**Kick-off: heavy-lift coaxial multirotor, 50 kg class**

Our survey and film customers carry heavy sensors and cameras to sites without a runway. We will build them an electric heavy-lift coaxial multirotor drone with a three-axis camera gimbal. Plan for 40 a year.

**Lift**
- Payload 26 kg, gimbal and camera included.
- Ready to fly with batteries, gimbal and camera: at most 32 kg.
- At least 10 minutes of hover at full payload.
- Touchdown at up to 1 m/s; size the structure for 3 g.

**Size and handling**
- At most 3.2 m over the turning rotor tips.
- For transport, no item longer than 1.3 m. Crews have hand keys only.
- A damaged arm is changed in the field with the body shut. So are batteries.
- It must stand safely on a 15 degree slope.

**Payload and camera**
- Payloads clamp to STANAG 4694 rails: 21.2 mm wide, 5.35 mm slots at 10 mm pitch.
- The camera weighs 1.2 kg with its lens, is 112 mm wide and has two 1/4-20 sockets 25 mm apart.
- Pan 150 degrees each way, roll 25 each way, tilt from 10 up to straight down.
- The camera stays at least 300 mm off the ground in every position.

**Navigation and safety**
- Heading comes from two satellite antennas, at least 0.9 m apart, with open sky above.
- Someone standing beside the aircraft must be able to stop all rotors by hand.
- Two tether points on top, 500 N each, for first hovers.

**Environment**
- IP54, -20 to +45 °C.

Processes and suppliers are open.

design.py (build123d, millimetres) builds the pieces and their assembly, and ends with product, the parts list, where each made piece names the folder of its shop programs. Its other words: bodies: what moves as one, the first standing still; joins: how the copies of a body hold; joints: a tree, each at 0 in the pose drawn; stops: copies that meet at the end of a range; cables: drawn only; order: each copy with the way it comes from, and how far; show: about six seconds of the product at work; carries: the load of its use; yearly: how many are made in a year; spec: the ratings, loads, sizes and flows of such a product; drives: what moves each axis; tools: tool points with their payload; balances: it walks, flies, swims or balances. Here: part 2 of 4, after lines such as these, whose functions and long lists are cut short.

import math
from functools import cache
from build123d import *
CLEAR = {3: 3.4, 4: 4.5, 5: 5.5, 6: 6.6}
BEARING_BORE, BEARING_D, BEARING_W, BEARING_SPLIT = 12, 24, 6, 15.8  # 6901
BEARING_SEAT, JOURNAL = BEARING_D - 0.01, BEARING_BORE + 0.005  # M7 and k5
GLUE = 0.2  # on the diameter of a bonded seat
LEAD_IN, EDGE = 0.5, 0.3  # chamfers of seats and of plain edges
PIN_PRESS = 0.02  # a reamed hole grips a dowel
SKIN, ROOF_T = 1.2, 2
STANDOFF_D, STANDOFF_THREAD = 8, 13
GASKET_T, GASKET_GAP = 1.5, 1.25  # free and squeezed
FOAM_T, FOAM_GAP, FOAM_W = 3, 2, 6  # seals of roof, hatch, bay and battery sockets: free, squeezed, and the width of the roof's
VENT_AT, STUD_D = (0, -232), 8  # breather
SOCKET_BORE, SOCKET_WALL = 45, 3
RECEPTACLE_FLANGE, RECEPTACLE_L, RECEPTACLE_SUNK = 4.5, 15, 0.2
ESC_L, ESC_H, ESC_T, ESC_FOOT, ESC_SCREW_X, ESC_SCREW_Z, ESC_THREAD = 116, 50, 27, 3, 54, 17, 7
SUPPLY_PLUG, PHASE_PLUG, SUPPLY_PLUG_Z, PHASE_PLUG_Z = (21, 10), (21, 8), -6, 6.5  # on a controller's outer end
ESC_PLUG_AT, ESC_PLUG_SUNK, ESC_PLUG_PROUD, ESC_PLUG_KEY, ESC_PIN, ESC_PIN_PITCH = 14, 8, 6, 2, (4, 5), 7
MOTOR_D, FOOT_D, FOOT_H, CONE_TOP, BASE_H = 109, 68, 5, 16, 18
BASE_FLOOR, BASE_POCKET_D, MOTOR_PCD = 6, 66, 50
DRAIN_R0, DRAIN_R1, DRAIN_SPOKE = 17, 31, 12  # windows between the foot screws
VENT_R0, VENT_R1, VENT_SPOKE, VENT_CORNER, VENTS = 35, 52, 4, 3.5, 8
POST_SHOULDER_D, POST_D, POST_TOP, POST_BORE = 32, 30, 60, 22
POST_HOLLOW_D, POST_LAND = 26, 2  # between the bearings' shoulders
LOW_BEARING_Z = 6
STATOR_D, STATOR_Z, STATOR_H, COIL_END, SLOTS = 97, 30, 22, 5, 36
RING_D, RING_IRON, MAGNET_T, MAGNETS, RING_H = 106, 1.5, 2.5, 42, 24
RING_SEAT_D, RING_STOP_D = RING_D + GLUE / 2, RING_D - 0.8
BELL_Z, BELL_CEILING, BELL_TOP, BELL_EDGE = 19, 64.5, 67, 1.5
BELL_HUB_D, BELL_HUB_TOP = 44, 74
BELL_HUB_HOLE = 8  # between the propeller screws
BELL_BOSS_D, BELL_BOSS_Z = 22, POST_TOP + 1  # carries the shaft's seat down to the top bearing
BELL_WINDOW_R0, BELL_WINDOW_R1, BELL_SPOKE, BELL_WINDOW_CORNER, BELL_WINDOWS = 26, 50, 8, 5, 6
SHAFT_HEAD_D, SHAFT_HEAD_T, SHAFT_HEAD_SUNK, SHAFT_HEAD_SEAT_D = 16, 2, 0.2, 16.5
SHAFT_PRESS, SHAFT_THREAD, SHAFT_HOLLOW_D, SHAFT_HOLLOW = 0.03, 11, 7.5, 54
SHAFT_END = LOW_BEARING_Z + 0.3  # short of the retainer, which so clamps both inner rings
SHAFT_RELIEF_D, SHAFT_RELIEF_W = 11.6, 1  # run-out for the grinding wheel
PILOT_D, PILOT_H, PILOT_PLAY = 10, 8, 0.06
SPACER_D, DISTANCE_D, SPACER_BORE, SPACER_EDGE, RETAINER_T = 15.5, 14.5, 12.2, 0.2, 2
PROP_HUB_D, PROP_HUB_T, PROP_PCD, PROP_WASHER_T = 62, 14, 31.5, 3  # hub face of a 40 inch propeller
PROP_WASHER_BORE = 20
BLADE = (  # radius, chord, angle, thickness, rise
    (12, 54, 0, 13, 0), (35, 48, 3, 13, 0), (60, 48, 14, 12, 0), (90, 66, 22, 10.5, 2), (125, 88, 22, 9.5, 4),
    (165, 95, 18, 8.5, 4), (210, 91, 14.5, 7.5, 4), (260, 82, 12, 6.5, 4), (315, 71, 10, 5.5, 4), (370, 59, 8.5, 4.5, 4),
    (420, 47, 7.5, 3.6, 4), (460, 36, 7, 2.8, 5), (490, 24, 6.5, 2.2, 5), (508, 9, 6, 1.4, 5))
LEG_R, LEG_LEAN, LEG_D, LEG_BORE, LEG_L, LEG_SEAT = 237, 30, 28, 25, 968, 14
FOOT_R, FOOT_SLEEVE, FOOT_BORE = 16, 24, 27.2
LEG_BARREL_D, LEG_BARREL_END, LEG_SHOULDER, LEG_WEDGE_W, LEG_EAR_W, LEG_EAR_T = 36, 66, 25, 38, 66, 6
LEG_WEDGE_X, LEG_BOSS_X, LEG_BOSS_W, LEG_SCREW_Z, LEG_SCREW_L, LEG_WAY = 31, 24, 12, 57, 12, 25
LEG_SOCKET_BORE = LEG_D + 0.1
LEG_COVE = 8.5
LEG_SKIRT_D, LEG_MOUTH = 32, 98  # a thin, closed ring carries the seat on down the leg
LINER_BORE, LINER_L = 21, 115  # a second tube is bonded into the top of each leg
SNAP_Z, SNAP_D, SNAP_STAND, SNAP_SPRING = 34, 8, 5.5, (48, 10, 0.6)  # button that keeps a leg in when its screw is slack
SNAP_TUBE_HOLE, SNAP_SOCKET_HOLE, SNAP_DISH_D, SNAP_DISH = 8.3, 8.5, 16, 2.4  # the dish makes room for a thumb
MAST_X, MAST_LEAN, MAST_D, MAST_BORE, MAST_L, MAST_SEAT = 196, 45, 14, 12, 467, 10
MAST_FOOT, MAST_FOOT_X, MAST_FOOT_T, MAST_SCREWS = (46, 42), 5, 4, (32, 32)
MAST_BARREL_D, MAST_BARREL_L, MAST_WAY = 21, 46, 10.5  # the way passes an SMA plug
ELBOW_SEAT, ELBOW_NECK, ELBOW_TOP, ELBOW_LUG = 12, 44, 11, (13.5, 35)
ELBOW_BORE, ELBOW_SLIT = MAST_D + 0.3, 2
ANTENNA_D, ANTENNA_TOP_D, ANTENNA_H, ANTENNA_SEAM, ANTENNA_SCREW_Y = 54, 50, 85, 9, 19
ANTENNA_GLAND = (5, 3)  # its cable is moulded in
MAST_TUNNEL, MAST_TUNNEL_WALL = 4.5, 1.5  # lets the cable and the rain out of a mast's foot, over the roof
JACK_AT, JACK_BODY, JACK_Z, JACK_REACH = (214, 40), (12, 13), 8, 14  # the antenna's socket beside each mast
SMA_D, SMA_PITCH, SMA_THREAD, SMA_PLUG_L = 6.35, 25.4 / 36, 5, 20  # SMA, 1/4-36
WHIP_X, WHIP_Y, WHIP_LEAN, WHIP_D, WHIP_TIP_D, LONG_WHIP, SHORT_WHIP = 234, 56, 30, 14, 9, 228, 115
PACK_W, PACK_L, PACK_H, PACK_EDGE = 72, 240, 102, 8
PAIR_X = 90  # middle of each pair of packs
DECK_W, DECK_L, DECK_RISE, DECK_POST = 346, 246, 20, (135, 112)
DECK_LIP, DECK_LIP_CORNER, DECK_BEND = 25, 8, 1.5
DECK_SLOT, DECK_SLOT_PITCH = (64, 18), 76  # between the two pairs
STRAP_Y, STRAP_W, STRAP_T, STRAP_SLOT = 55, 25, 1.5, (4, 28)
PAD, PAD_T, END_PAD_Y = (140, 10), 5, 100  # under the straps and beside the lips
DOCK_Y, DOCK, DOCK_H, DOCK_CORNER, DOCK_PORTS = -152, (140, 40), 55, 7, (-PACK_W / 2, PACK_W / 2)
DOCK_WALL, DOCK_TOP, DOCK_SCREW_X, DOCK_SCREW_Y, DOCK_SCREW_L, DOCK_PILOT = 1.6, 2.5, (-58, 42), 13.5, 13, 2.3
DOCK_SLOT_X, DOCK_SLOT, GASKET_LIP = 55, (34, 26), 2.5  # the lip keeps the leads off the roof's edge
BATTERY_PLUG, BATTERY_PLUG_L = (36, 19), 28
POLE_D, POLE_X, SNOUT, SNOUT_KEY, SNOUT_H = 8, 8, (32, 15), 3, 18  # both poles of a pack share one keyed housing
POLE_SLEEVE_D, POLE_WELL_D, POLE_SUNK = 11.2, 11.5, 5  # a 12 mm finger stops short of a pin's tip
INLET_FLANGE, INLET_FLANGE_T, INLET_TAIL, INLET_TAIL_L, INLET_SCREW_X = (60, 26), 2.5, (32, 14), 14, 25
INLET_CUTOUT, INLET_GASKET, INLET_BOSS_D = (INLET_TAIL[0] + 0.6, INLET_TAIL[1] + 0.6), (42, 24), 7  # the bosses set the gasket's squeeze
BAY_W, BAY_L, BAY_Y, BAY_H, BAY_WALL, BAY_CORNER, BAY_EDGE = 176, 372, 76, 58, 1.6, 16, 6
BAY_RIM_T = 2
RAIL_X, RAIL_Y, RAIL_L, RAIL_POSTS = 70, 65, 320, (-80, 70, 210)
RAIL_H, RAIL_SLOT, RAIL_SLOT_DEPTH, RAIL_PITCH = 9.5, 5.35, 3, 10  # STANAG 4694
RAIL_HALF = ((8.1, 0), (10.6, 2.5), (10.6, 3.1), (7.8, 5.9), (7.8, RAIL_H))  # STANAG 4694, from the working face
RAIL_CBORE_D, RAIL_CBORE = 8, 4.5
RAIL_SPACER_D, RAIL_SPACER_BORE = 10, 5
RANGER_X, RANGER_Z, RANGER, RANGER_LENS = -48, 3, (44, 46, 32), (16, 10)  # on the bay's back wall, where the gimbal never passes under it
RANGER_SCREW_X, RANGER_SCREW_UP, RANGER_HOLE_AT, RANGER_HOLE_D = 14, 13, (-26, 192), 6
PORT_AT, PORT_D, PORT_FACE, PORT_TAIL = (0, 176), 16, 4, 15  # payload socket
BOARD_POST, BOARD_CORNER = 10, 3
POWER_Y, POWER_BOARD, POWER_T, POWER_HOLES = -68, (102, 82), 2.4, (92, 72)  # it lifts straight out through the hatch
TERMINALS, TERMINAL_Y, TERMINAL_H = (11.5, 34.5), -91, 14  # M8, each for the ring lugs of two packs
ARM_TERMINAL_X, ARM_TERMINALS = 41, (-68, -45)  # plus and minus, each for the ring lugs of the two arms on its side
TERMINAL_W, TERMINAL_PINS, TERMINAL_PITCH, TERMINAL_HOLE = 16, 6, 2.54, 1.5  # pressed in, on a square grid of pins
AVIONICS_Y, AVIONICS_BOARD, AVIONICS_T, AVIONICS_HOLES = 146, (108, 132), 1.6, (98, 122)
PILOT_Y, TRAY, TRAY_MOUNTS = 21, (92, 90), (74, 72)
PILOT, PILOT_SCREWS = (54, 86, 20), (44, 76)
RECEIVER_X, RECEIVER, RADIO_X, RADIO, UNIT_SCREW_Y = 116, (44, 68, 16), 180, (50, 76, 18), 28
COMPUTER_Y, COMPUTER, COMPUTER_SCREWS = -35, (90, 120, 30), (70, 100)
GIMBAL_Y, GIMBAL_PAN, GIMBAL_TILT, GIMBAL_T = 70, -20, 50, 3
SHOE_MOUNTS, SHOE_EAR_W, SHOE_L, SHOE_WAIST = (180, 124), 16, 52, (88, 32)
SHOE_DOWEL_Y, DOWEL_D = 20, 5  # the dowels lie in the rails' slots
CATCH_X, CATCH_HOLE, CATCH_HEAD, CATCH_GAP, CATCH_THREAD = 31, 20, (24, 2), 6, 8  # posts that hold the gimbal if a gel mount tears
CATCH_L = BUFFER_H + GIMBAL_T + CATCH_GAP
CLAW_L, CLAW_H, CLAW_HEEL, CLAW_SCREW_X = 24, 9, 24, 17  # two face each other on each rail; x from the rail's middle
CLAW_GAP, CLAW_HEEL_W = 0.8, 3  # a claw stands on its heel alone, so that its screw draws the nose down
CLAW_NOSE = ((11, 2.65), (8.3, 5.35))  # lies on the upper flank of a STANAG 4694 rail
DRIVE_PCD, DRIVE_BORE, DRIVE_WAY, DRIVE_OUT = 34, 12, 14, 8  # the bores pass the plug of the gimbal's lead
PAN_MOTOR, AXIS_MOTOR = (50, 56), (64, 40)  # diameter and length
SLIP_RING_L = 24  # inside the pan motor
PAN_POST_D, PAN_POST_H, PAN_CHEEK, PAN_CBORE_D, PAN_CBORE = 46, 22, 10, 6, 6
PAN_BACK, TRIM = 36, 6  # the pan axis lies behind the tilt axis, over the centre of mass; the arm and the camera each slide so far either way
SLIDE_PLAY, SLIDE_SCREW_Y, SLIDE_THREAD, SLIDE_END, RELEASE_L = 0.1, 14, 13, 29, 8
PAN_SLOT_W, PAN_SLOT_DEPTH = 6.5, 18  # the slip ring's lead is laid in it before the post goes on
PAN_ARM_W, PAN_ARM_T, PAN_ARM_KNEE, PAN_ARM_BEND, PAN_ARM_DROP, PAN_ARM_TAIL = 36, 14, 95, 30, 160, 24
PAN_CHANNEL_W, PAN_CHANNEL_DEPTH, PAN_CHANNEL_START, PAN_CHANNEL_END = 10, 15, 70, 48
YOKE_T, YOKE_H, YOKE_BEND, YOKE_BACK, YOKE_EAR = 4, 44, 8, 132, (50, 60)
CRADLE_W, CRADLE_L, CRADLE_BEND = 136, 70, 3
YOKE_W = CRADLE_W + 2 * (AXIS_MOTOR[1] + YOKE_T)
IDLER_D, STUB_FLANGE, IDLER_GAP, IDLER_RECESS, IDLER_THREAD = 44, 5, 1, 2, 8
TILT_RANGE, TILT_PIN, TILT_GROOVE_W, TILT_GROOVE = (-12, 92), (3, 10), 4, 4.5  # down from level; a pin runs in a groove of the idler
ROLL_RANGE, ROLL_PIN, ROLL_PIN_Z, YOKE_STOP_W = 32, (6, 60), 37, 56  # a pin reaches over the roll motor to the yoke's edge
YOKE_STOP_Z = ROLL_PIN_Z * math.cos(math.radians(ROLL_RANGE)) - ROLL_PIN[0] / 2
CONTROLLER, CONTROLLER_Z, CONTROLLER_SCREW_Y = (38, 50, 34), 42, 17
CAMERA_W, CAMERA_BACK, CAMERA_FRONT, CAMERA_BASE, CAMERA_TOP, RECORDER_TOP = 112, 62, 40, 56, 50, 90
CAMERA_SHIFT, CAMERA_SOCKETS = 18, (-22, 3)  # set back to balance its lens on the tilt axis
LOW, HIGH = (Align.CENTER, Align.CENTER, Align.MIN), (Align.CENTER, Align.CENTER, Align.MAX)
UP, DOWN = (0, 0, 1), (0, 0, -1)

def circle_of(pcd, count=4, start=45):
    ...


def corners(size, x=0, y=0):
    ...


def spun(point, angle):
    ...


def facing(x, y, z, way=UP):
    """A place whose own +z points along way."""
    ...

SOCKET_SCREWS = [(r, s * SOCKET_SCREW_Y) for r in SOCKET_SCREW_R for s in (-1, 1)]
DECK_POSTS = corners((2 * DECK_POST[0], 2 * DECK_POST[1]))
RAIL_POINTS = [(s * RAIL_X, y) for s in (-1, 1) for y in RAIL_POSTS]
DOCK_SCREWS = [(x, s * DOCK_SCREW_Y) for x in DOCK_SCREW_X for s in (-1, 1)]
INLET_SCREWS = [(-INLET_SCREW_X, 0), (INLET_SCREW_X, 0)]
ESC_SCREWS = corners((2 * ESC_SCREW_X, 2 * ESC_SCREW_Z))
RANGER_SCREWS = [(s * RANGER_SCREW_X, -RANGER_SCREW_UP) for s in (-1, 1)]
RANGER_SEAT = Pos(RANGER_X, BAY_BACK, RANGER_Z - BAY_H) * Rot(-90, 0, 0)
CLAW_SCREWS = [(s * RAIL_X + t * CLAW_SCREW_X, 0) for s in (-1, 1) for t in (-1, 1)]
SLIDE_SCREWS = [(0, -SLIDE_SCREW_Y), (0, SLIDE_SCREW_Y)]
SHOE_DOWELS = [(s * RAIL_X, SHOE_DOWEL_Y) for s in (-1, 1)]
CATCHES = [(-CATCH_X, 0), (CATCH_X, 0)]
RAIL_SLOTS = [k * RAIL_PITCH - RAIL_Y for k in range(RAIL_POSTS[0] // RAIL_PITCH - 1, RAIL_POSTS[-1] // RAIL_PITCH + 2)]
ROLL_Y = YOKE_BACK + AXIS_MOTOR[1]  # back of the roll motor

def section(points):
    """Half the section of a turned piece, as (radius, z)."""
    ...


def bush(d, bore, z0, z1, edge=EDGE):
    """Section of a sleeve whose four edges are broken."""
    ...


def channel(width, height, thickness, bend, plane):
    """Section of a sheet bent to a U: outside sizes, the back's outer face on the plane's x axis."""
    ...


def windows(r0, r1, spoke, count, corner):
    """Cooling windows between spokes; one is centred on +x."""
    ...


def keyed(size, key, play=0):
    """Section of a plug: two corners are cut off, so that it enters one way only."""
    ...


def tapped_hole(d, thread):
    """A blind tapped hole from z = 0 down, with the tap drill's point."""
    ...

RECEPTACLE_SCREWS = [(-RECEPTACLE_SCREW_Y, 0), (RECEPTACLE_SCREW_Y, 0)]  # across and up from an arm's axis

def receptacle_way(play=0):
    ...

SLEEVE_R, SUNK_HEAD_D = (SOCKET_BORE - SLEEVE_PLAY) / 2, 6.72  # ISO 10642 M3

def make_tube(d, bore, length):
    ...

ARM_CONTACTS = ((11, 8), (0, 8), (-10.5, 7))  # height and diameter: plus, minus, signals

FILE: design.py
def make_arm_receptacle():
    """Goes in and out through the socket's bore with its leads on, and x = 0 is that bore's floor. The contacts float, and each has a funnel."""
    with BuildPart() as receptacle:
        with BuildSketch(Plane.YZ):
            Circle((SOCKET_BORE - GLUE) / 2)
        extrude(amount=RECEPTACLE_FLANGE)
        extrude(receptacle_way(2 * GLUE), RECEPTACLE_L, dir=(-1, 0, 0))
        chamfer(receptacle.edges().group_by(Axis.X)[0], 2 * LEAD_IN)
        for z, d in ARM_CONTACTS:
            with Locations(facing(RECEPTACLE_FLANGE, 0, z, (1, 0, 0))):
                CounterSinkHole(d / 2 + 0.02, d / 2 + 1, 12.5, 90)
        with Locations(*[facing(RECEPTACLE_FLANGE, y, z, (1, 0, 0)) for y, z in RECEPTACLE_SCREWS]):
            CounterSinkHole(CLEAR[3] / 2, SUNK_HEAD_D / 2 + RECEPTACLE_SUNK, RECEPTACLE_L, 90)
    return receptacle.part


ESC_PORTS = [Location(Plane((ESC_L / 2, -z, ESC_PLUG_AT), x_dir=(0, 0, 1), z_dir=(1, 0, 0))) for z in (SUPPLY_PLUG_Z, PHASE_PLUG_Z)]


def make_controller_plug(size, poles, play=0):
    """z = 0 is the controller's end; with play it is the socket there."""
    with BuildPart() as plug:
        extrude(Pos(0, 0, -ESC_PLUG_SUNK) * keyed(size, ESC_PLUG_KEY, play), ESC_PLUG_SUNK + ESC_PLUG_PROUD)
        chamfer(plug.edges().group_by(Axis.Z)[-1], LEAD_IN)
        with Locations((0, 0, -ESC_PLUG_SUNK)), GridLocations(2 * ESC_PIN_PITCH / (poles - 1), 0, poles, 1):
            Cylinder(ESC_PIN[0] / 2, ESC_PIN[1] + play, align=HIGH)
    return plug.part


def make_speed_controller():
    """Potted in a finned case; the supply and the motor plug into its +x end."""
    with BuildPart() as esc:
        with BuildSketch():
            RectangleRounded(ESC_L, ESC_H, 3)
        extrude(amount=ESC_T)
        chamfer(esc.edges().group_by(Axis.Z)[-1], 1.5)
        with BuildSketch(Plane.XY.offset(ESC_FOOT)):
            with Locations(*corners((ESC_L, ESC_H))):
                RectangleRounded(17, 25, 3)
        extrude(amount=ESC_T, mode=Mode.SUBTRACT)
        with Locations((0, 0, ESC_T)):
            with GridLocations(0, 5.5, 1, 8):
                Box(74, 2.8, 14, mode=Mode.SUBTRACT)
            with GridLocations(78, 0, 2, 1):
                Box(4, ESC_H, 14, mode=Mode.SUBTRACT)
        with Locations(*ESC_SCREWS):
            Hole(CLEAR[3] / 2)
        for port, size, poles in zip(ESC_PORTS, (SUPPLY_PLUG, PHASE_PLUG), (2, 3)):
            with Locations(port):
                add(make_controller_plug(size, poles, 0.2), mode=Mode.SUBTRACT)
    return esc.part


# ================================================================ motors and propellers
LOW_SHOULDER_Z, TOP_BEARING_Z = LOW_BEARING_Z + BEARING_W, POST_TOP - BEARING_W
RING_Z = STATOR_Z - (RING_H - STATOR_H) / 2


def make_motor_base():
    """Foot, vented cone and the post that carries the stator and both bearings."""
    b, c, low = BEARING_SEAT / 2, LEAD_IN, LOW_SHOULDER_Z
    with BuildPart() as base:
        revolve(section([(b + c, 0), (FOOT_D / 2 - c, 0), (FOOT_D / 2, c), (FOOT_D / 2, FOOT_H), (MOTOR_D / 2, CONE_TOP), (MOTOR_D / 2, BASE_H),
                         (POST_SHOULDER_D / 2, BASE_H), (POST_SHOULDER_D / 2, STATOR_Z), (POST_D / 2, STATOR_Z), (POST_D / 2, POST_TOP - c),
                         (POST_D / 2 - c, POST_TOP), (b + c, POST_TOP), (b, POST_TOP - c), (b, TOP_BEARING_Z), (POST_BORE / 2, TOP_BEARING_Z),
                         (POST_BORE / 2, low), (b, low), (b, c)]), Axis.Z)
        with Locations((0, 0, low + POST_LAND)):
            Cylinder(POST_HOLLOW_D / 2, TOP_BEARING_Z - low - 2 * POST_LAND, align=LOW, mode=Mode.SUBTRACT)
        with BuildSketch(Plane.XY.offset(BASE_FLOOR)):
            Circle(BASE_POCKET_D / 2)
            Circle(POST_SHOULDER_D / 2, mode=Mode.SUBTRACT)
        extrude(amount=BASE_H - BASE_FLOOR, mode=Mode.SUBTRACT)
        extrude(windows(VENT_R0, VENT_R1, VENT_SPOKE, VENTS, VENT_CORNER), BASE_H, mode=Mode.SUBTRACT)
        extrude(windows(DRAIN_R0, DRAIN_R1, DRAIN_SPOKE, 4, VENT_CORNER), BASE_FLOOR, mode=Mode.SUBTRACT)
        with Locations(*circle_of(MOTOR_PCD)):
            Hole(4 / 2)
    return base.part


def make_motor_bell():
    """Carries the magnet ring inside and the propeller on its hub; its boss bears on the top bearing's inner ring. Each rotor is balanced with putty."""
    r, seat, stop, c = MOTOR_D / 2, RING_SEAT_D / 2, RING_STOP_D / 2, LEAD_IN
    with BuildPart() as bell:
        revolve(section([(seat + c, BELL_Z), (r, BELL_Z), (r, BELL_TOP - BELL_EDGE), (r - BELL_EDGE, BELL_TOP), (BELL_HUB_D / 2, BELL_TOP),
                         (BELL_HUB_D / 2, BELL_HUB_TOP - c), (BELL_HUB_D / 2 - c, BELL_HUB_TOP), (SHAFT_HEAD_SEAT_D / 2, BELL_HUB_TOP),
                         (SHAFT_HEAD_SEAT_D / 2, BELL_HUB_TOP - SHAFT_HEAD_T), (BEARING_BORE / 2 + c, BELL_HUB_TOP - SHAFT_HEAD_T),
                         (BEARING_BORE / 2, BELL_HUB_TOP - SHAFT_HEAD_T - c), (BEARING_BORE / 2, POST_TOP), (SPACER_D / 2, POST_TOP),
                         (SPACER_D / 2, BELL_BOSS_Z), (BELL_BOSS_D / 2, BELL_BOSS_Z), (BELL_BOSS_D / 2, BELL_CEILING), (stop, BELL_CEILING),
                         (stop, RING_Z + RING_H), (seat, RING_Z + RING_H), (seat, BELL_Z + c)]), Axis.Z)
        extrude(Pos(0, 0, BELL_CEILING) * windows(BELL_WINDOW_R0, BELL_WINDOW_R1, BELL_SPOKE, BELL_WINDOWS, BELL_WINDOW_CORNER), BELL_TOP - BELL_CEILING, mode=Mode.SUBTRACT)
        with Locations(*circle_of(PROP_PCD)):
            Hole(4 / 2)
        with Locations(*circle_of(PROP_PCD, start=0)):
            Hole(BELL_HUB_HOLE / 2)
    return bell.part


def make_motor_shaft():
    """Pressed into the bell from above; its head ends in the propeller's pilot."""
    r, seat, head, pilot, c = JOURNAL / 2, (BEARING_BORE + SHAFT_PRESS) / 2, BELL_HUB_TOP - SHAFT_HEAD_T, (PILOT_D - PILOT_PLAY) / 2, LEAD_IN
    top, hollow, relief = BELL_HUB_TOP + PILOT_H, SHAFT_HOLLOW_D / 2, SHAFT_RELIEF_D / 2
    with BuildPart() as shaft:
        revolve(section([(0, SHAFT_END), (r - c, SHAFT_END), (r, SHAFT_END + c), (r, POST_TOP), (seat, POST_TOP + c),
                         (seat, head - SHAFT_RELIEF_W), (relief, head - SHAFT_RELIEF_W), (relief, head),
                         (SHAFT_HEAD_D / 2, head), (SHAFT_HEAD_D / 2, BELL_HUB_TOP - SHAFT_HEAD_SUNK), (pilot, BELL_HUB_TOP - SHAFT_HEAD_SUNK),
                         (pilot, top - c), (pilot - c, top), (hollow, top), (hollow, top - SHAFT_HOLLOW), (0, top - SHAFT_HOLLOW - 0.6 * hollow)]), Axis.Z)
        with Locations(facing(0, 0, SHAFT_END, DOWN)):
            add(tapped_hole(5, SHAFT_THREAD), mode=Mode.SUBTRACT)
    return shaft.part


def make_distance_sleeve():
    """Stands between the inner rings, so that no press or screw force passes through the balls."""
    with BuildPart() as sleeve:
        revolve(bush(DISTANCE_D, SPACER_BORE, LOW_SHOULDER_Z, TOP_BEARING_Z, SPACER_EDGE), Axis.Z)
    return sleeve.part


def make_shaft_retainer():
    with BuildPart() as retainer:
        revolve(bush(SPACER_D, CLEAR[5], LOW_BEARING_Z - RETAINER_T, LOW_BEARING_Z, SPACER_EDGE), Axis.Z)
    return retainer.part


def make_propeller_washer():
    with BuildPart() as washer:
        Cylinder(BELL_HUB_D / 2, PROP_WASHER_T, align=LOW)
        Hole(PROP_WASHER_BORE / 2)
        with Locations(*circle_of(PROP_PCD)):
            Hole(CLEAR[4] / 2)
    return washer.part


def make_stator():
    """36 wound teeth on a spoked carrier."""
    yoke = STATOR_D / 2 - 11.5
    with BuildPart() as stator:
        with BuildSketch(Plane.XY.offset(STATOR_Z)):
            Circle(yoke)
            Circle((POST_D + GLUE / 2) / 2, mode=Mode.SUBTRACT)
            add(windows(POST_D / 2 + 3, yoke - 5, 3, 6, 2), mode=Mode.SUBTRACT)
            with PolarLocations(STATOR_D / 2 - 1.1, SLOTS):
                Rectangle(2, 6.4)
        extrude(amount=STATOR_H)
        with BuildSketch(Plane.XY.offset(STATOR_Z - COIL_END)):
            with PolarLocations(yoke + 4.8, SLOTS):
                Rectangle(10.4, 5.8)
        extrude(amount=STATOR_H + 2 * COIL_END)
    return stator.part


def make_magnet_ring():
    iron = RING_D / 2 - RING_IRON
    with BuildPart() as ring:
        with BuildSketch(Plane.XY.offset(RING_Z)):
            Circle(RING_D / 2)
            Circle(iron, mode=Mode.SUBTRACT)
            with PolarLocations(iron - MAGNET_T / 2 + 0.2, MAGNETS):
                Rectangle(MAGNET_T + 0.4, 6)
        extrude(amount=RING_H)
    return ring.part


def aerofoil(radius, chord, angle, thickness, rise, hand):
    """A blade's section, leading edge toward hand * y; at the root it fills out to an oval."""
    wing = min(max((radius - 35) / 70, 0), 1)
    points = []
    for k in range(20):
        t = math.pi * k / 10
        along = math.cos(t) * chord / 2 - wing * 0.08 * chord
        across = thickness / 2 * math.sin(t) * (1 + 0.55 * wing * math.cos(t)) + wing * 0.035 * chord * (math.sin(t) ** 2 - 0.5)
        y, z = spun((along, across), angle)
        points.append((radius, hand * y, z + rise))
    return Face(Wire([Edge.make_spline(points, periodic=True, parameters=list(range(21)))]))


def make_propeller(hand):
    """hand 1 lifts when it turns anticlockwise, seen from above."""
    with BuildPart() as blade:
        loft([aerofoil(*row, hand) for row in BLADE])
    with BuildPart() as propeller:
        Cylinder(PROP_HUB_D / 2, PROP_HUB_T)
        with PolarLocations(0, 2):
            add(blade.part)
        Hole(PILOT_D / 2)
        with Locations(*circle_of(PROP_PCD)):
            Hole(4.2 / 2)
    return propeller.part


# ================================================================ legs
LEG_SLOPE = math.tan(math.radians(LEG_LEAN))
LEG_FLANGE = Rot(0, LEG_LEAN, 0)  # the hub's underside, seen from the leg
LEG_SCREWS = [LEG_FLANGE * Pos(r - LEG_R, y, -LEG_EAR_T) for r, y in SOCKET_SCREWS]
LEG_BOSS = facing(LEG_BOSS_X, 0, -LEG_SCREW_Z, (1, 0, 0))


def leg_wedge(drop):
    """A leg socket from the side, from drop under its flange face to its mouth."""
    back, lower = -LEG_WEDGE_W / 2, drop / math.cos(math.radians(LEG_LEAN))
    return [(back, -back * LEG_SLOPE - lower), (back, -LEG_MOUTH), (LEG_WEDGE_X, -LEG_MOUTH), (LEG_WEDGE_X, -LEG_WEDGE_X * LEG_SLOPE - lower)]


def leg_barrel():
    """A closed ring, with a rib on its outer side for the thumb screw."""
    with BuildSketch() as barrel:
        Circle(LEG_BARREL_D / 2)
        Rectangle(LEG_BOSS_X, LEG_BOSS_W, align=(Align.MIN, Align.CENTER))
        fillet(barrel.vertices().filter_by(lambda v: 0 < v.X < LEG_BARREL_D / 2), LEG_COVE)
        fillet(barrel.vertices().group_by(Axis.X)[-1], 0.5)
    return barrel.sketch


def make_leg_socket():
    """-z runs down the leg from where its axis meets the hub. The seat takes the leg's bending; the thumb screw only takes up its play."""
    with BuildPart() as socket:
        extrude(section(leg_wedge(0)), LEG_EAR_W / 2, both=True)
        for s in (-1, 1):
            extrude(Pos(0, s * LEG_WEDGE_W / 2) * section(leg_wedge(LEG_EAR_T)), LEG_EAR_W, dir=(0, s, 0), mode=Mode.SUBTRACT)
        split(bisect_by=Plane.XY.offset(-LEG_SHOULDER))
        extrude(Pos(0, 0, -LEG_BARREL_END) * leg_barrel(), LEG_BARREL_END - LEG_SHOULDER)
        with Locations(facing(0, 0, -LEG_MOUTH, DOWN)):
            Cylinder(LEG_SKIRT_D / 2, LEG_MOUTH - LEG_BARREL_END, align=HIGH)
            CounterSinkHole(LEG_SOCKET_BORE / 2, LEG_SOCKET_BORE / 2 + LEAD_IN, LEG_MOUTH - LEG_SEAT, 90)
        Hole(LEG_WAY / 2)
        with Locations(facing(0, -LEG_BARREL_D / 2, -SNAP_Z, (0, -1, 0))):
            CounterBoreHole(SNAP_SOCKET_HOLE / 2, SNAP_DISH_D / 2, SNAP_DISH, LEG_BARREL_D / 2)
        with Locations(LEG_BOSS):
            Hole(5 / 2, LEG_BOSS_X)
        with Locations(*LEG_SCREWS):
            Hole(CLEAR[5] / 2, 2 * LEG_EAR_T)
    return socket.part


def make_snap_tube(d, bore, length):
    """A tube whose upper end stands on the socket's seat, with the snap button's hole."""
    with BuildPart() as tube:
        add(make_tube(d, bore, length))
        with Locations(facing(0, -d / 2, length + LEG_SEAT - SNAP_Z, (0, -1, 0))):
            Hole(SNAP_TUBE_HOLE / 2, d / 2)
    return tube.part


def make_leg_tube():
    return make_snap_tube(LEG_D, LEG_BORE, LEG_L)


def make_leg_liner():
    return make_snap_tube(LEG_BORE - GLUE / 2, LINER_BORE, LINER_L)


def make_snap_button():
    """A button on a V-spring that lies along -x in the liner's bore."""
    length, width, thickness = SNAP_SPRING
    seat, flat = math.sqrt(LINER_BORE ** 2 - width ** 2) / 2 - 0.05, SNAP_D / 2 + 2
    z, back = seat - thickness / 2, flat + thickness / 2 - length
    with BuildPart() as button:
        with BuildSketch(Plane.XZ):
            with BuildLine():
                FilletPolyline((flat, z), (-flat, z), (back, 2.4), (back, -2.4), (-flat, -z), (flat, -z), radius=1.8)
            trace(line_width=thickness)
        extrude(amount=width / 2, both=True)
        with Locations((0, 0, seat)):
            Cylinder(SNAP_D / 2, LEG_D / 2 + SNAP_STAND - seat, align=LOW)
        fillet(button.faces().sort_by(Axis.Z)[-1].edges(), 0.4 * SNAP_D)
    return button.part


def make_foot():
    with BuildPart() as foot:
        with Locations((0, 0, FOOT_SLEEVE)):
            Cylinder(FOOT_R, FOOT_SLEEVE, align=HIGH)
        chamfer(foot.edges().sort_by(Axis.Z)[-1], 1.2)
        Sphere(FOOT_R, arc_size2=0, align=HIGH)
        Cylinder(FOOT_BORE / 2, FOOT_SLEEVE, align=LOW, mode=Mode.SUBTRACT)
    return foot.part


# ================================================================ masts and antennas
MAST_AXIS = Rot(0, MAST_LEAN, 0)
MAST_HEEL = MAST_FOOT_X - MAST_FOOT[0] / 2  # the foot's edge toward the middle of the hub


def mast_tunnel(wall):
    with BuildSketch(Plane.YZ.offset(MAST_HEEL)) as arch:
        Rectangle(MAST_TUNNEL + 2 * wall, MAST_TUNNEL + wall, align=(Align.CENTER, Align.MIN))
        fillet(arch.vertices().group_by(Axis.Y)[-1], MAST_TUNNEL / 3 + wall)
    return arch.sketch


def make_mast_base():
    """The antenna's cable is laid into a tunnel that is open underneath; the roof below stays closed."""
    with BuildPart() as base:
        with Locations(MAST_AXIS * Pos(0, 0, MAST_BARREL_L)):
            Cylinder(MAST_BARREL_D / 2, MAST_BARREL_L + MAST_BARREL_D, align=HIGH)
        split(bisect_by=Plane.XY)
        with BuildSketch():
            with Locations((MAST_FOOT_X, 0)):
                RectangleRounded(*MAST_FOOT, 5)
        extrude(amount=MAST_FOOT_T)
        extrude(section([(0, 1), (MAST_FOOT_X + 22, 1), (MAST_FOOT_X + 22, 22)]), 2, both=True)  # gusset
        extrude(mast_tunnel(MAST_TUNNEL_WALL), -MAST_HEEL, dir=(1, 0, 0))
        extrude(mast_tunnel(0), -MAST_HEEL, dir=(1, 0, 0), mode=Mode.SUBTRACT)
        with Locations(MAST_AXIS * Pos(0, 0, MAST_BARREL_L)):
            CounterSinkHole(MAST_D / 2 + GLUE, MAST_D / 2 + 2 * LEAD_IN, MAST_BARREL_L - MAST_SEAT, 90)
            Hole(MAST_WAY / 2)
        with Locations(*corners(MAST_SCREWS, MAST_FOOT_X)):
            Hole(CLEAR[3] / 2)
    return base.part


def make_mast_gasket():
    with BuildPart() as gasket:
        with BuildSketch():
            with Locations((MAST_FOOT_X, 0)):
                RectangleRounded(*MAST_FOOT, 5)
        extrude(amount=GASKET_T)
        with Locations(*corners(MAST_SCREWS, MAST_FOOT_X)):
            Hole(CLEAR[3] / 2)
    return gasket.part


ELBOW_SCREW = MAST_AXIS * facing(ELBOW_LUG[0], 0, -ELBOW_LUG[1], (0, -1, 0))
ELBOW_LUG_W, ELBOW_FLOOR = 10, 5


def make_mast_elbow():
    """Holds the antenna upright; the origin is where the mast's axis meets the antenna's."""
    with BuildPart() as elbow:
        for x, z, d in ((0, ELBOW_TOP - 3, ANTENNA_D), (-15, -19, MAST_BARREL_D + 2)):
            with BuildSketch(Plane.XY.offset(z)), Locations((x, 0)):
                Circle(d / 2)
        loft()
        with Locations((0, 0, ELBOW_TOP)):
            Cylinder(ANTENNA_D / 2, 3, align=HIGH)
        with Locations(MAST_AXIS * Pos(0, 0, -ELBOW_NECK)):
            Cylinder(MAST_BARREL_D / 2, ELBOW_NECK - ELBOW_SEAT, align=LOW)
        with BuildSketch(Plane(MAST_AXIS * Plane.XZ.location)), Locations((ELBOW_LUG[0] - 4, -ELBOW_LUG[1])):
            SlotCenterToCenter(8, 12)
        extrude(amount=ELBOW_LUG_W / 2, both=True)
        with Locations(MAST_AXIS * Pos(0, 0, -ELBOW_NECK)):
            Cylinder(ELBOW_BORE / 2, ELBOW_NECK - ELBOW_SEAT, align=LOW, mode=Mode.SUBTRACT)
            Hole(MAST_WAY / 2)
            Box(MAST_BARREL_D, ELBOW_SLIT, 17, align=(Align.MIN, Align.CENTER, Align.MIN), mode=Mode.SUBTRACT)
        with Locations((0, 0, ELBOW_TOP)):
            Cylinder(8, ELBOW_TOP + 4, align=HIGH, mode=Mode.SUBTRACT)  # room for the cable's bend
        with Locations(ELBOW_SCREW):
            Hole(CLEAR[3] / 2, ELBOW_LUG_W)
        with Locations(*[(0, s * ANTENNA_SCREW_Y, ELBOW_TOP - ELBOW_FLOOR) for s in (-1, 1)]):
            Hole(CLEAR[3] / 2)
            Cylinder(3.3, 20, align=HIGH, mode=Mode.SUBTRACT)
    return elbow.part

def make_satellite_antenna():
    with BuildPart() as antenna:
        Cone(ANTENNA_D / 2, ANTENNA_TOP_D / 2, ANTENNA_H, align=LOW)
        fillet(antenna.edges().sort_by(Axis.Z)[-1], 3)
        with Locations((0, 0, ANTENNA_SEAM)):
            Torus(ANTENNA_D / 2, 0.8, mode=Mode.SUBTRACT)  # between base and radome
        Cylinder(ANTENNA_GLAND[0] / 2, ANTENNA_GLAND[1], align=HIGH)
        with Locations((0, -ANTENNA_SCREW_Y), (0, ANTENNA_SCREW_Y)):
            Hole(3 / 2, 7)
    return antenna.part


def make_antenna_jack():
    """Sealed right-angle SMA socket; z = 0 is the roof's face, and it looks along -x."""
    with BuildPart() as jack:
        extrude(hexagon(JACK_BODY[0]), JACK_BODY[1])
        chamfer(jack.edges().group_by(Axis.Z)[-1], LEAD_IN)
        Cylinder(STUD_D / 2, 8, align=HIGH)
        with Locations(facing(0, 0, JACK_Z, (-1, 0, 0))):
            Cylinder(SMA_D / 2, JACK_REACH, align=LOW)
    return jack.part


def make_antenna_plug():
    """Straight SMA plug with a moulded boot; z = 0 is its mouth."""
    with BuildPart() as plug:
        extrude(hexagon(8), 8)
        Cone(3.5, 2.5, SMA_PLUG_L, align=LOW)
        Cylinder(SMA_D / 2, SMA_THREAD + 0.5, align=LOW, mode=Mode.SUBTRACT)
    return plug.part


def make_whip(length):
    """Bulkhead aerial with a knuckle, leaning toward +x."""
    with BuildPart() as whip:
        Cylinder(STUD_D / 2, 8, align=LOW)
        Cylinder(WHIP_D / 2 - 0.5, 12, align=HIGH)
        with Locations(Pos(0, 0, -12) * Rot(0, -WHIP_LEAN, 0)):
            Cylinder(WHIP_D / 2 + 0.5, WHIP_D + 1, rotation=(90, 0, 0))
            Cone(3, WHIP_D / 2, length - WHIP_TIP_D / 2, align=HIGH)
            with Locations((0, 0, WHIP_TIP_D / 2 - length)):
                Sphere(WHIP_TIP_D / 2)
    return whip.part


# ================================================================ batteries
STRAP_SLOTS = [(s * (PAIR_X + t * (PACK_W + STRAP_SLOT[0] / 2)), u * STRAP_Y) for s in (-1, 1) for t in (-1, 1) for u in (-1, 1)]


def deck_openings():
    with BuildSketch() as openings:
        with Locations(*STRAP_SLOTS):
            RectangleRounded(*STRAP_SLOT, 1)
        with Locations(*DECK_POSTS):
            Circle(CLEAR[4] / 2)
        with Locations((-PAIR_X, 0), (PAIR_X, 0)), GridLocations(PACK_W, 0, 2, 1):
            RectangleRounded(PACK_W - 14, 2 * STRAP_Y - PAD[1] - 8, 8)
            with GridLocations(0, STRAP_Y + END_PAD_Y, 1, 2):
                RectangleRounded(PACK_W - 14, END_PAD_Y - STRAP_Y - PAD[1] - 8, 8)
        with GridLocations(0, DECK_SLOT_PITCH, 1, 3):
            SlotOverall(*DECK_SLOT, rotation=90)
    return openings.sketch


def make_battery_deck():
    """Its two lips stiffen it and stop the packs endwise."""
    with BuildPart() as deck:
        extrude(channel(DECK_L, DECK_LIP, SKIN, DECK_BEND, Plane.YZ), DECK_W / 2, both=True)
        fillet(deck.edges().filter_by(Axis.Y).group_by(Axis.Z)[-1], DECK_LIP_CORNER)
        extrude(deck_openings(), SKIN, mode=Mode.SUBTRACT)
    return deck.part


def make_battery_pad():
    with BuildPart() as pad:
        with BuildSketch():
            RectangleRounded(*PAD, 4)
        extrude(amount=PAD_T)
    return pad.part


def make_battery_pack():
    """Twelve cells and their monitor in a hard case with a cap at each end."""
    with BuildPart() as pack:
        Box(PACK_W, PACK_L, PACK_H, align=LOW)
        fillet(pack.edges(), PACK_EDGE)
        with BuildSketch(*[Plane.XZ.offset(s * (PACK_L / 2 - 32)) for s in (-1, 1)]), Locations((0, PACK_H / 2)):
            Rectangle(2 * PACK_W, 2 * PACK_H)
            RectangleRounded(PACK_W - 2, PACK_H - 2, PACK_EDGE - 1, mode=Mode.SUBTRACT)
        extrude(amount=1, both=True, mode=Mode.SUBTRACT)
    return pack.part


def make_battery_strap():
    """Runs round two packs and under the deck; z = 0 is the deck's underside."""
    height = SKIN + PAD_T + PACK_H
    with BuildSketch() as room:
        Rectangle(2 * PACK_W, height, align=(Align.CENTER, Align.MIN))
        fillet(room.vertices().group_by(Axis.Y)[-1], PACK_EDGE)
    with BuildPart() as strap:
        with BuildSketch(Plane.XZ):
            add(room.sketch)
            offset(amount=STRAP_T)
            add(room.sketch, mode=Mode.SUBTRACT)
        extrude(amount=STRAP_W / 2, both=True)
        with BuildSketch(Plane.XY.offset(height + STRAP_T)), Locations((-PACK_W / 2, 0)):  # the doubled, hooked end
            RectangleRounded(50, STRAP_W - 1, 4)
        extrude(amount=3)
    return strap.part


def make_battery_dock():
    """Carries the sockets of two packs and covers their wires; -x is toward the middle of the hub."""
    inlet_screws = [(port + x, y) for port in DOCK_PORTS for x, y in INLET_SCREWS]
    with BuildPart() as dock:
        with BuildSketch():
            RectangleRounded(*DOCK, DOCK_CORNER)
        extrude(amount=DOCK_H)
        fillet(dock.edges().group_by(Axis.Z)[-1], 4)
        with BuildSketch():
            RectangleRounded(DOCK[0] - 2 * DOCK_WALL, DOCK[1] - 2 * DOCK_WALL, DOCK_CORNER - DOCK_WALL)
        extrude(amount=DOCK_H - DOCK_TOP, mode=Mode.SUBTRACT)
        with BuildSketch(), Locations(*[(x, y + math.copysign(1, y)) for x, y in DOCK_SCREWS]):
            RectangleRounded(8, 9, 2)
        extrude(amount=DOCK_SCREW_L)
        with Locations(*[(x, y, DOCK_H + FOAM_GAP) for x, y in inlet_screws]):
            Cylinder(INLET_BOSS_D / 2, DOCK_SCREW_L + 1, align=HIGH)
        with BuildSketch(Plane.XY.offset(DOCK_H)), Locations(*[(port, 0) for port in DOCK_PORTS]):
            RectangleRounded(*INLET_CUTOUT, 2)
        extrude(amount=-DOCK_TOP, mode=Mode.SUBTRACT)
        with Locations(*DOCK_SCREWS, *[(x, y, DOCK_H + FOAM_GAP) for x, y in inlet_screws]):
            Hole(DOCK_PILOT / 2, DOCK_SCREW_L - 1)
    return dock.part


def make_dock_gasket():
    with BuildPart() as gasket:
        with BuildSketch():
            RectangleRounded(*DOCK, DOCK_CORNER)
            with Locations((DOCK_SLOT_X - PAIR_X, 0)):
                RectangleRounded(DOCK_SLOT[0] - 2 * GASKET_LIP, DOCK_SLOT[1] - 2 * GASKET_LIP, 4, mode=Mode.SUBTRACT)
            with Locations((DOCK[0] / 5, 0)):
                RectangleRounded(DOCK[0] / 2, DOCK_SLOT[1] - 4 * GASKET_LIP, 4, mode=Mode.SUBTRACT)
        extrude(amount=GASKET_T)
        with Locations(*DOCK_SCREWS):
            Hole(CLEAR[3] / 2)
    return gasket.part


def make_socket_gasket():
    with BuildPart() as gasket:
        with BuildSketch():
            RectangleRounded(*INLET_GASKET, 4)
            RectangleRounded(*INLET_CUTOUT, 2, mode=Mode.SUBTRACT)
        extrude(amount=FOAM_T)
    return gasket.part


def make_battery_socket():
    """z = 0 is the flange's underside; plus lies toward -x. The other packs make a free socket live, so each pin is sunk in a well of its own."""
    mouth = INLET_FLANGE_T + SNOUT_H
    with BuildPart() as socket:
        with BuildSketch():
            RectangleRounded(*INLET_TAIL, 2)
        extrude(amount=-INLET_TAIL_L)
        with BuildSketch():
            RectangleRounded(*INLET_FLANGE, 4)
        extrude(amount=INLET_FLANGE_T)
        extrude(keyed(SNOUT, SNOUT_KEY), mouth)
        chamfer(socket.edges().group_by(Axis.Z)[-1], LEAD_IN)
        with Locations((0, 0, INLET_FLANGE_T)), GridLocations(2 * POLE_X, 0, 2, 1):
            Cylinder(POLE_WELL_D / 2, SNOUT_H, align=LOW, mode=Mode.SUBTRACT)
            Cylinder(POLE_D / 2, SNOUT_H - POLE_SUNK, align=LOW)
        chamfer(socket.faces().filter_by_position(Axis.Z, mouth - POLE_SUNK - 0.1, mouth - POLE_SUNK + 0.1).edges(), LEAD_IN)
        with Locations(*INLET_SCREWS):
            Hole(3.2 / 2)
    return socket.part


def make_battery_plug():
    """The pack's side: each live female contact lies deep in an insulating sleeve, inside a skirt that goes over the socket's snout. The two data contacts are not drawn"""
    root = SNOUT_H + 0.5
    with BuildPart() as plug:
        extrude(keyed(BATTERY_PLUG, SNOUT_KEY + 1), BATTERY_PLUG_L)
        chamfer(plug.edges().group_by(Axis.Z)[-1], 0.8)
        extrude(keyed(SNOUT, SNOUT_KEY, 0.3), root, mode=Mode.SUBTRACT)
        with Locations((0, 0, root)), GridLocations(2 * POLE_X, 0, 2, 1):
            Cylinder(POLE_SLEEVE_D / 2, root - 1, align=HIGH)
        with GridLocations(2 * POLE_X, 0, 2, 1):
            Cylinder(POLE_D / 2, root - POLE_SUNK, align=LOW, mode=Mode.SUBTRACT)
        with Locations(*[(-2, s * BATTERY_PLUG[1] / 2, z) for s in (-1, 1) for z in (15, 19, 23)]):
            Box(22, 1.2, 2, mode=Mode.SUBTRACT)  # grip
    return plug.part


# ================================================================ bay, rails and avionics
def bay_rim():
    with BuildSketch() as rim, Locations((0, BAY_Y)):
        RectangleRounded(BAY_W, BAY_L, BAY_CORNER)
        RectangleRounded(BAY_W - 2 * FOAM_W, BAY_L - 2 * FOAM_W, BAY_CORNER - FOAM_W, mode=Mode.SUBTRACT)
    return rim.sketch


def make_bay():
    """Hangs between the hub's floor and the rails; z = 0 is the floor's underside."""
    with BuildPart() as bay:
        with BuildSketch(Plane.XY.offset(-BAY_H)), Locations((0, BAY_Y)):
            RectangleRounded(BAY_W, BAY_L, BAY_CORNER)
        extrude(amount=BAY_H - FOAM_GAP)
        fillet(bay.edges().group_by(Axis.Z)[0], BAY_EDGE)
        offset(amount=-BAY_WALL, openings=bay.faces().sort_by(Axis.Z)[-1])
        extrude(Pos(0, 0, -FOAM_GAP) * bay_rim(), -BAY_RIM_T)
        with BuildSketch(Plane.XY.offset(-BAY_H + 1)):
            with Locations(*RAIL_POINTS):
                Circle(RAIL_SPACER_D / 2 + BAY_WALL)
            with Locations(*[(0, y) for y in RAIL_POSTS[1:]]):
                Rectangle(2 * RAIL_X, BAY_WALL)
        extrude(amount=12)
        for d, points in ((RAIL_SPACER_D + 0.5, RAIL_POINTS), (CLEAR[3], corners(COMPUTER_SCREWS, 0, COMPUTER_Y)),
                          (PORT_D + 0.4, [PORT_AT]), (RANGER_HOLE_D, [RANGER_HOLE_AT])):
            with Locations(*points):
                Hole(d / 2)
        with Locations(*[RANGER_SEAT * Pos(point) for point in RANGER_SCREWS]):
            Hole(CLEAR[3] / 2, 2 * BAY_WALL)
    return bay.part


def make_bay_gasket():
    with BuildPart() as gasket:
        extrude(bay_rim(), FOAM_T)
    return gasket.part


def make_rail_spacer():
    with BuildPart() as spacer:
        revolve(bush(RAIL_SPACER_D, RAIL_SPACER_BORE, 0, BAY_H), Axis.Z)
    return spacer.part


RAIL_SECTION = [*RAIL_HALF, *[(-x, z) for x, z in reversed(RAIL_HALF)]]


def make_payload_rail():
    """STANAG 4694 rail; z = 0 is its working face."""
    with BuildPart() as rail:
        extrude(section(RAIL_SECTION), RAIL_L / 2, both=True)
        with Locations(*[(0, y) for y in RAIL_SLOTS]):
            Box(30, RAIL_SLOT, 2 * RAIL_SLOT_DEPTH, mode=Mode.SUBTRACT)
        with Locations(*[facing(0, y - RAIL_Y, 0, DOWN) for y in RAIL_POSTS]):
            CounterBoreHole(CLEAR[4] / 2, RAIL_CBORE_D / 2, RAIL_CBORE)
    return rail.part


def make_autopilot_tray():
    with BuildPart() as tray:
        with BuildSketch():
            RectangleRounded(*TRAY, 10)
            RectangleRounded(PILOT_SCREWS[0] - 10, PILOT_SCREWS[1] - 10, 6, mode=Mode.SUBTRACT)
        extrude(amount=SKIN)
        with Locations(*corners(TRAY_MOUNTS)):
            Hole(CLEAR[4] / 2)
        with Locations(*corners(PILOT_SCREWS)):
            Hole(CLEAR[3] / 2)
    return tray.part


def make_board(size, thickness, holes):
    with BuildPart() as board:
        with BuildSketch():
            RectangleRounded(*size, BOARD_CORNER)
        extrude(amount=thickness)
        with Locations(*corners(holes)):
            Hole(3.2 / 2)
    return board.part


def make_power_board():
    with BuildPart() as board:
        add(make_board(POWER_BOARD, POWER_T, POWER_HOLES))
        with Locations(*[(s * x, TERMINAL_Y - POWER_Y) for x in TERMINALS for s in (-1, 1)], *[(s * ARM_TERMINAL_X, y - POWER_Y) for y in ARM_TERMINALS for s in (-1, 1)]):
            with GridLocations(TERMINAL_PITCH, TERMINAL_PITCH, TERMINAL_PINS, TERMINAL_PINS):
                Hole(TERMINAL_HOLE / 2)
    return board.part


def make_avionics_board():
    return make_board(AVIONICS_BOARD, AVIONICS_T, AVIONICS_HOLES)


UNIT_THREAD = 6
UNIT_SCREWS = [(0, -UNIT_SCREW_Y), (0, UNIT_SCREW_Y)]


def make_cased_unit(size, screws, grooves=0):
    """Bought electronics in a case, with M3 holes in its base and cooling grooves in its lid."""
    with BuildPart() as unit:
        with BuildSketch():
            RectangleRounded(size[0], size[1], 4)
        extrude(amount=size[2])
        chamfer(unit.edges().group_by(Axis.Z)[-1], 1)
        if grooves:
            with Locations((0, 0, size[2])), GridLocations(5, 0, grooves, 1):
                Box(2.5, size[1] - 28, size[2] / 2, mode=Mode.SUBTRACT)
        with Locations(*screws):
            Hole(3 / 2, UNIT_THREAD)
    return unit.part


def make_rangefinder():
    """It is screwed on by its side, and looks along +y."""
    d, x = RANGER_LENS
    with BuildPart() as ranger:
        add(make_cased_unit(RANGER, RANGER_SCREWS))
        with Locations(*[facing(s * x, RANGER[1] / 2, RANGER[2] / 2, (0, 1, 0)) for s in (-1, 1)]):
            Hole(d / 2, 2)
    return ranger.part


# ================================================================ gimbal
def make_gimbal_shoe():
    """Lies under both rails and carries the four gel mounts."""
    with BuildPart() as shoe:
        with BuildSketch() as face:
            Rectangle(SHOE_MOUNTS[0] + SHOE_EAR_W, SHOE_L)
            Rectangle(SHOE_WAIST[0], SHOE_L, mode=Mode.SUBTRACT)
            Rectangle(*SHOE_WAIST)
            with GridLocations(SHOE_MOUNTS[0], 0, 2, 1):
                Rectangle(SHOE_EAR_W, SHOE_MOUNTS[1] + SHOE_EAR_W)
            fillet(face.vertices(), 4)
        extrude(amount=GIMBAL_T)
        with Locations(*corners(SHOE_MOUNTS), *CLAW_SCREWS):
            Hole(CLEAR[4] / 2)
        with Locations(*SHOE_DOWELS):
            Hole((DOWEL_D - PIN_PRESS) / 2)
        with Locations((0, 0), *CATCHES):
            Hole(CATCH_HOLE / 2)
    return shoe.part


def make_rail_claw():
    (x0, z0), (x1, z1), heel = *CLAW_NOSE, CLAW_HEEL - CLAW_HEEL_W
    with BuildPart() as claw:
        extrude(section([(x0, CLAW_GAP), (heel, CLAW_GAP), (heel, 0), (CLAW_HEEL, 0), (CLAW_HEEL, CLAW_H), (x1, CLAW_H), (x1, z1), (x0, z0)]), CLAW_L / 2, both=True)
        with Locations((CLAW_SCREW_X, 0)):
            Hole(4 / 2)
    return claw.part


def make_damper_plate():
    with BuildPart() as plate:
        with BuildSketch() as face:
            Circle(DRIVE_PCD / 2 + 5)
            for x, y in corners(SHOE_MOUNTS):
                SlotCenterPoint((x / 2, y / 2), (x, y), SHOE_EAR_W)
            SlotCenterToCenter(2 * CATCH_X, 12)
            fillet(face.vertices().filter_by(lambda v: math.hypot(v.X, v.Y) < CATCH_X), 2)
        extrude(amount=GIMBAL_T)
        Hole(8)
        with Locations(*corners(SHOE_MOUNTS), *CATCHES):
            Hole(CLEAR[4] / 2)
        with Locations(*circle_of(DRIVE_PCD)):
            Hole(CLEAR[3] / 2)
    return plate.part


def make_catch_post():
    """Stands on the damper plate and passes through the shoe without touching it."""
    r, head, top = STANDOFF_D / 2, CATCH_HEAD[0] / 2, CATCH_L + CATCH_HEAD[1]
    with BuildPart() as post:
        revolve(section([(0, 0), (r - EDGE, 0), (r, EDGE), (r, CATCH_L), (head, CATCH_L), (head, top - EDGE), (head - EDGE, top), (0, top)]), Axis.Z)
        with Locations(facing(0, 0, 0, DOWN)):
            add(tapped_hole(4, CATCH_THREAD), mode=Mode.SUBTRACT)
    return post.part


def make_drive_case(d, length):
    """Fixed part of a direct-drive gimbal motor; z = 0 is its back."""
    with BuildPart() as case:
        revolve(bush(d, DRIVE_BORE + 6.1, 0, length - DRIVE_OUT - 0.5, 2), Axis.Z)
        with Locations(*circle_of(DRIVE_PCD)):
            Hole(3 / 2, UNIT_THREAD)
    return case.part


def make_drive_output(d, length):
    with BuildPart() as output:
        revolve(bush(d - 2, DRIVE_BORE, length - DRIVE_OUT, length, 1), Axis.Z)
        revolve(bush(DRIVE_BORE + 6, DRIVE_BORE, 1, length - DRIVE_OUT + 2), Axis.Z)
        with Locations(*[(x, y, length) for x, y in circle_of(DRIVE_PCD)]):
            Hole(3 / 2, UNIT_THREAD)
    return output.part


def make_pan_motor_case():
    """The fixed half of the slip ring closes its back."""
    with BuildPart() as case:
        add(make_drive_case(*PAN_MOTOR))
        Cylinder(DRIVE_PCD / 2 - 3, 0.5, align=LOW)
        Cylinder((DRIVE_BORE - 1) / 2, SLIP_RING_L, align=LOW)
    return case.part


def make_pan_motor_output():
    """The turning half of the slip ring fills its bore."""
    with BuildPart() as output:
        add(make_drive_output(*PAN_MOTOR))
        with Locations((0, 0, PAN_MOTOR[1])):
            Cylinder(DRIVE_BORE / 2 + 1, PAN_MOTOR[1] - SLIP_RING_L - 0.5, align=HIGH)
    return output.part


SLIDE_W = PAN_ARM_W + SLIDE_PLAY
RELEASE_Z = PAN_POST_H + PAN_CHEEK / 2


def make_pan_post():
    """Hangs under the pan motor, and z runs down from it. The pan arm lies in its groove, which takes the torque."""
    r, end, c = PAN_POST_D / 2, PAN_POST_H + PAN_CHEEK, LEAD_IN
    half = [(SLIDE_W / 2, PAN_POST_H), (SLIDE_W / 2, end - c), (SLIDE_W / 2 + c, end)]
    with BuildPart() as post:
        revolve(section([(DRIVE_BORE / 2, 0), (r, 0), (r, end - c), (r - c, end), (DRIVE_BORE / 2, end)]), Axis.Z)
        extrude(section([*half, *[(-x, z) for x, z in reversed(half)]]), r, both=True, mode=Mode.SUBTRACT)
        Box(PAN_POST_D, PAN_SLOT_W, PAN_SLOT_DEPTH, align=(Align.MAX, Align.CENTER, Align.MIN), mode=Mode.SUBTRACT)
        with Locations(*[(x, y, PAN_POST_H) for x, y in circle_of(DRIVE_PCD)]):
            CounterBoreHole(CLEAR[3] / 2, PAN_CBORE_D / 2, PAN_CBORE)
        with Locations(*[(x, y, PAN_POST_H) for x, y in SLIDE_SCREWS]):
            add(tapped_hole(5, SLIDE_THREAD), mode=Mode.SUBTRACT)
        with Locations(facing(0, 0, RELEASE_Z, (1, 0, 0))):
            Cylinder(4 / 2, PAN_POST_D, align=LOW, mode=Mode.SUBTRACT)
    return post.part


def pan_arm_band(width, start, end):
    """A band along the pan arm's middle line, as (y, z) from the roll axis."""
    back = ROLL_Y + PAN_ARM_T / 2
    with BuildSketch() as band:
        with BuildLine() as middle:
            FilletPolyline((start, PAN_ARM_DROP), (PAN_ARM_KNEE, PAN_ARM_DROP), (back, PAN_ARM_DROP + PAN_ARM_KNEE - back), (back, end), radius=PAN_ARM_BEND)
        trace(line_width=width)
    return band.sketch


def pan_arm_outline():
    with BuildSketch() as side:
        add(pan_arm_band(PAN_ARM_T, PAN_BACK - SLIDE_END, -PAN_ARM_TAIL))
        fillet(side.vertices().group_by(Axis.X)[0] + side.vertices().group_by(Axis.Y)[0], 2)
    return side.sketch


def pan_arm_channel():
    with BuildSketch() as side:
        add(pan_arm_band(PAN_CHANNEL_W, PAN_CHANNEL_START, PAN_CHANNEL_END))
        with Locations((PAN_CHANNEL_START, PAN_ARM_DROP), (ROLL_Y + PAN_ARM_T / 2, PAN_CHANNEL_END)):
            Circle(PAN_CHANNEL_W / 2)
    return side.sketch


def pan_arm_slot():
    """For the two screws that the arm hangs on."""
    with BuildSketch() as slot, Locations((0, PAN_BACK)):
        SlotCenterToCenter(2 * (SLIDE_SCREW_Y + TRIM), CLEAR[5], rotation=90)
    return slot.sketch


def make_pan_arm():
    """The origin is where the roll and tilt axes cross."""
    with BuildPart() as arm:
        extrude(Plane.YZ * pan_arm_outline(), PAN_ARM_W / 2, both=True)
        for s in (-1, 1):
            extrude(Plane.YZ.offset(s * PAN_ARM_W / 2) * pan_arm_channel(), PAN_CHANNEL_DEPTH, dir=(-s, 0, 0), mode=Mode.SUBTRACT)
        extrude(Pos(0, 0, PAN_ARM_DROP) * pan_arm_slot(), PAN_ARM_T, both=True, mode=Mode.SUBTRACT)
        with Locations(facing(0, ROLL_Y, ROLL_PIN_Z, (0, 1, 0))):
            Hole((ROLL_PIN[0] - PIN_PRESS) / 2)
        with Locations(facing(0, ROLL_Y, 0, (0, 1, 0))):
            Hole(DRIVE_WAY / 2)
            with Locations(*circle_of(DRIVE_PCD)):
                Hole(CLEAR[3] / 2)
    return arm.part


def drive_face():
    """The holes that a gimbal motor needs: four screws and the cable."""
    with BuildSketch() as holes:
        Circle(DRIVE_WAY / 2)
        with Locations(*circle_of(DRIVE_PCD)):
            Circle(CLEAR[3] / 2)
    return holes.sketch


YOKE_SLOT, YOKE_SLOT_AT = (60, 18), (62, 72)  # on the back from its middle, on the arms from the tilt axis


def yoke_arm(ear):
    """One arm of the yoke from the side, from the tilt axis to the start of its bend."""
    with BuildSketch() as arm:
        Rectangle(YOKE_BACK - YOKE_T - YOKE_BEND, YOKE_H, align=(Align.MIN, Align.CENTER))
        Circle(YOKE_H / 2)
        if ear:
            with Locations((3, (YOKE_EAR[1] - YOKE_H / 2) / 2)):
                RectangleRounded(YOKE_EAR[0], YOKE_EAR[1] + YOKE_H / 2, 8)
            with Locations((28, -YOKE_H / 2)):
                Rectangle(16, 16, align=(Align.CENTER, Align.MIN))
            with Locations((3 - CONTROLLER_SCREW_Y, CONTROLLER_Z), (3 + CONTROLLER_SCREW_Y, CONTROLLER_Z)):
                Circle(CLEAR[3] / 2, mode=Mode.SUBTRACT)
        add(drive_face(), mode=Mode.SUBTRACT)
        with Locations((YOKE_SLOT_AT[1], 0)):
            SlotOverall(*YOKE_SLOT, mode=Mode.SUBTRACT)
    return arm.sketch


def yoke_back_holes():
    with BuildSketch() as holes:
        add(drive_face())
        with Locations((-YOKE_SLOT_AT[0], 0), (YOKE_SLOT_AT[0], 0)):
            SlotOverall(*YOKE_SLOT)
    return holes.sketch


def yoke_stop():
    """The raised middle of the back, which meets the roll pin on either side."""
    with BuildSketch() as stop:
        Rectangle(YOKE_STOP_W, YOKE_STOP_Z, align=(Align.CENTER, Align.MIN))
        fillet(stop.vertices().group_by(Axis.Y)[-1], 5)
    return stop.sketch


def make_roll_yoke():
    with BuildPart() as yoke:
        back = Plane((0, YOKE_BACK, 0), x_dir=(1, 0, 0), z_dir=DOWN)
        extrude(channel(YOKE_W, YOKE_T + YOKE_BEND + 1, YOKE_T, YOKE_BEND, back), YOKE_H / 2, both=True)
        for s in (-1, 1):
            extrude(Plane.YZ.offset(s * YOKE_W / 2) * yoke_arm(s > 0), YOKE_T, dir=(-s, 0, 0))
        extrude(Plane.XZ.offset(-YOKE_BACK) * yoke_stop(), YOKE_T, dir=(0, -1, 0))
        extrude(Plane.XZ.offset(-YOKE_BACK) * yoke_back_holes(), YOKE_T, dir=(0, -1, 0), mode=Mode.SUBTRACT)
    return yoke.part


def cradle_cheek():
    """One cheek of the cradle from the side, from the end of its bend up round the tilt axis."""
    foot = CRADLE_BEND - CAMERA_BASE
    with BuildSketch() as cheek:
        Polygon((-CRADLE_L / 2, foot), (CRADLE_L / 2, foot), (CRADLE_L / 2, foot + 6), (IDLER_D / 2, -12), (IDLER_D / 2, 0), (-IDLER_D / 2, 0),
                (-IDLER_D / 2, -12), (-CRADLE_L / 2, foot + 6), align=None)
        Circle(IDLER_D / 2)
        add(drive_face(), mode=Mode.SUBTRACT)
        with Locations((0, foot + 18)):
            SlotOverall(36, 14, mode=Mode.SUBTRACT)
    return cheek.sketch


def cradle_base_holes():
    with BuildSketch() as holes:
        front, back = CAMERA_SOCKETS
        with Locations((0, CAMERA_SHIFT + (front + back) / 2)):
            SlotCenterToCenter(back - front + 2 * TRIM, CLEAR[6], rotation=90)  # 1/4-20 camera screws
        with GridLocations(CRADLE_W / 2, 0, 2, 1):
            RectangleRounded(36, CRADLE_L - 26, 6)
    return holes.sketch


def make_camera_cradle():
    base = -CAMERA_BASE - GIMBAL_T
    with BuildPart() as cradle:
        extrude(channel(CRADLE_W, GIMBAL_T + CRADLE_BEND + 1, GIMBAL_T, CRADLE_BEND, Plane((0, 0, base), x_dir=(1, 0, 0), z_dir=(0, -1, 0))), CRADLE_L / 2, both=True)
        for s in (-1, 1):
            extrude(Plane.YZ.offset(s * CRADLE_W / 2) * cradle_cheek(), GIMBAL_T, dir=(-s, 0, 0))
        extrude(Pos(0, 0, base) * cradle_base_holes(), GIMBAL_T, mode=Mode.SUBTRACT)
    return cradle.part


IDLER_Z = STUB_FLANGE + IDLER_GAP
IDLER_BEARING_Z = IDLER_Z + IDLER_RECESS
TILT_PIN_AT = (DRIVE_PCD / 2, 0)


def make_tilt_stub():
    """z runs out from the cradle's cheek."""
    r, end, c = JOURNAL / 2, IDLER_BEARING_Z + BEARING_W, LEAD_IN
    with BuildPart() as stub:
        revolve(section([(0, 0), (IDLER_D / 2, 0), (IDLER_D / 2, STUB_FLANGE), (SPACER_D / 2, STUB_FLANGE), (SPACER_D / 2, IDLER_BEARING_Z),
                         (r, IDLER_BEARING_Z), (r, end - c), (r - c, end), (0, end)]), Axis.Z)
        with Locations(*circle_of(DRIVE_PCD)):
            Hole(3 / 2)
        with Locations(TILT_PIN_AT):
            Hole((TILT_PIN[0] - PIN_PRESS) / 2)
    return stub.part
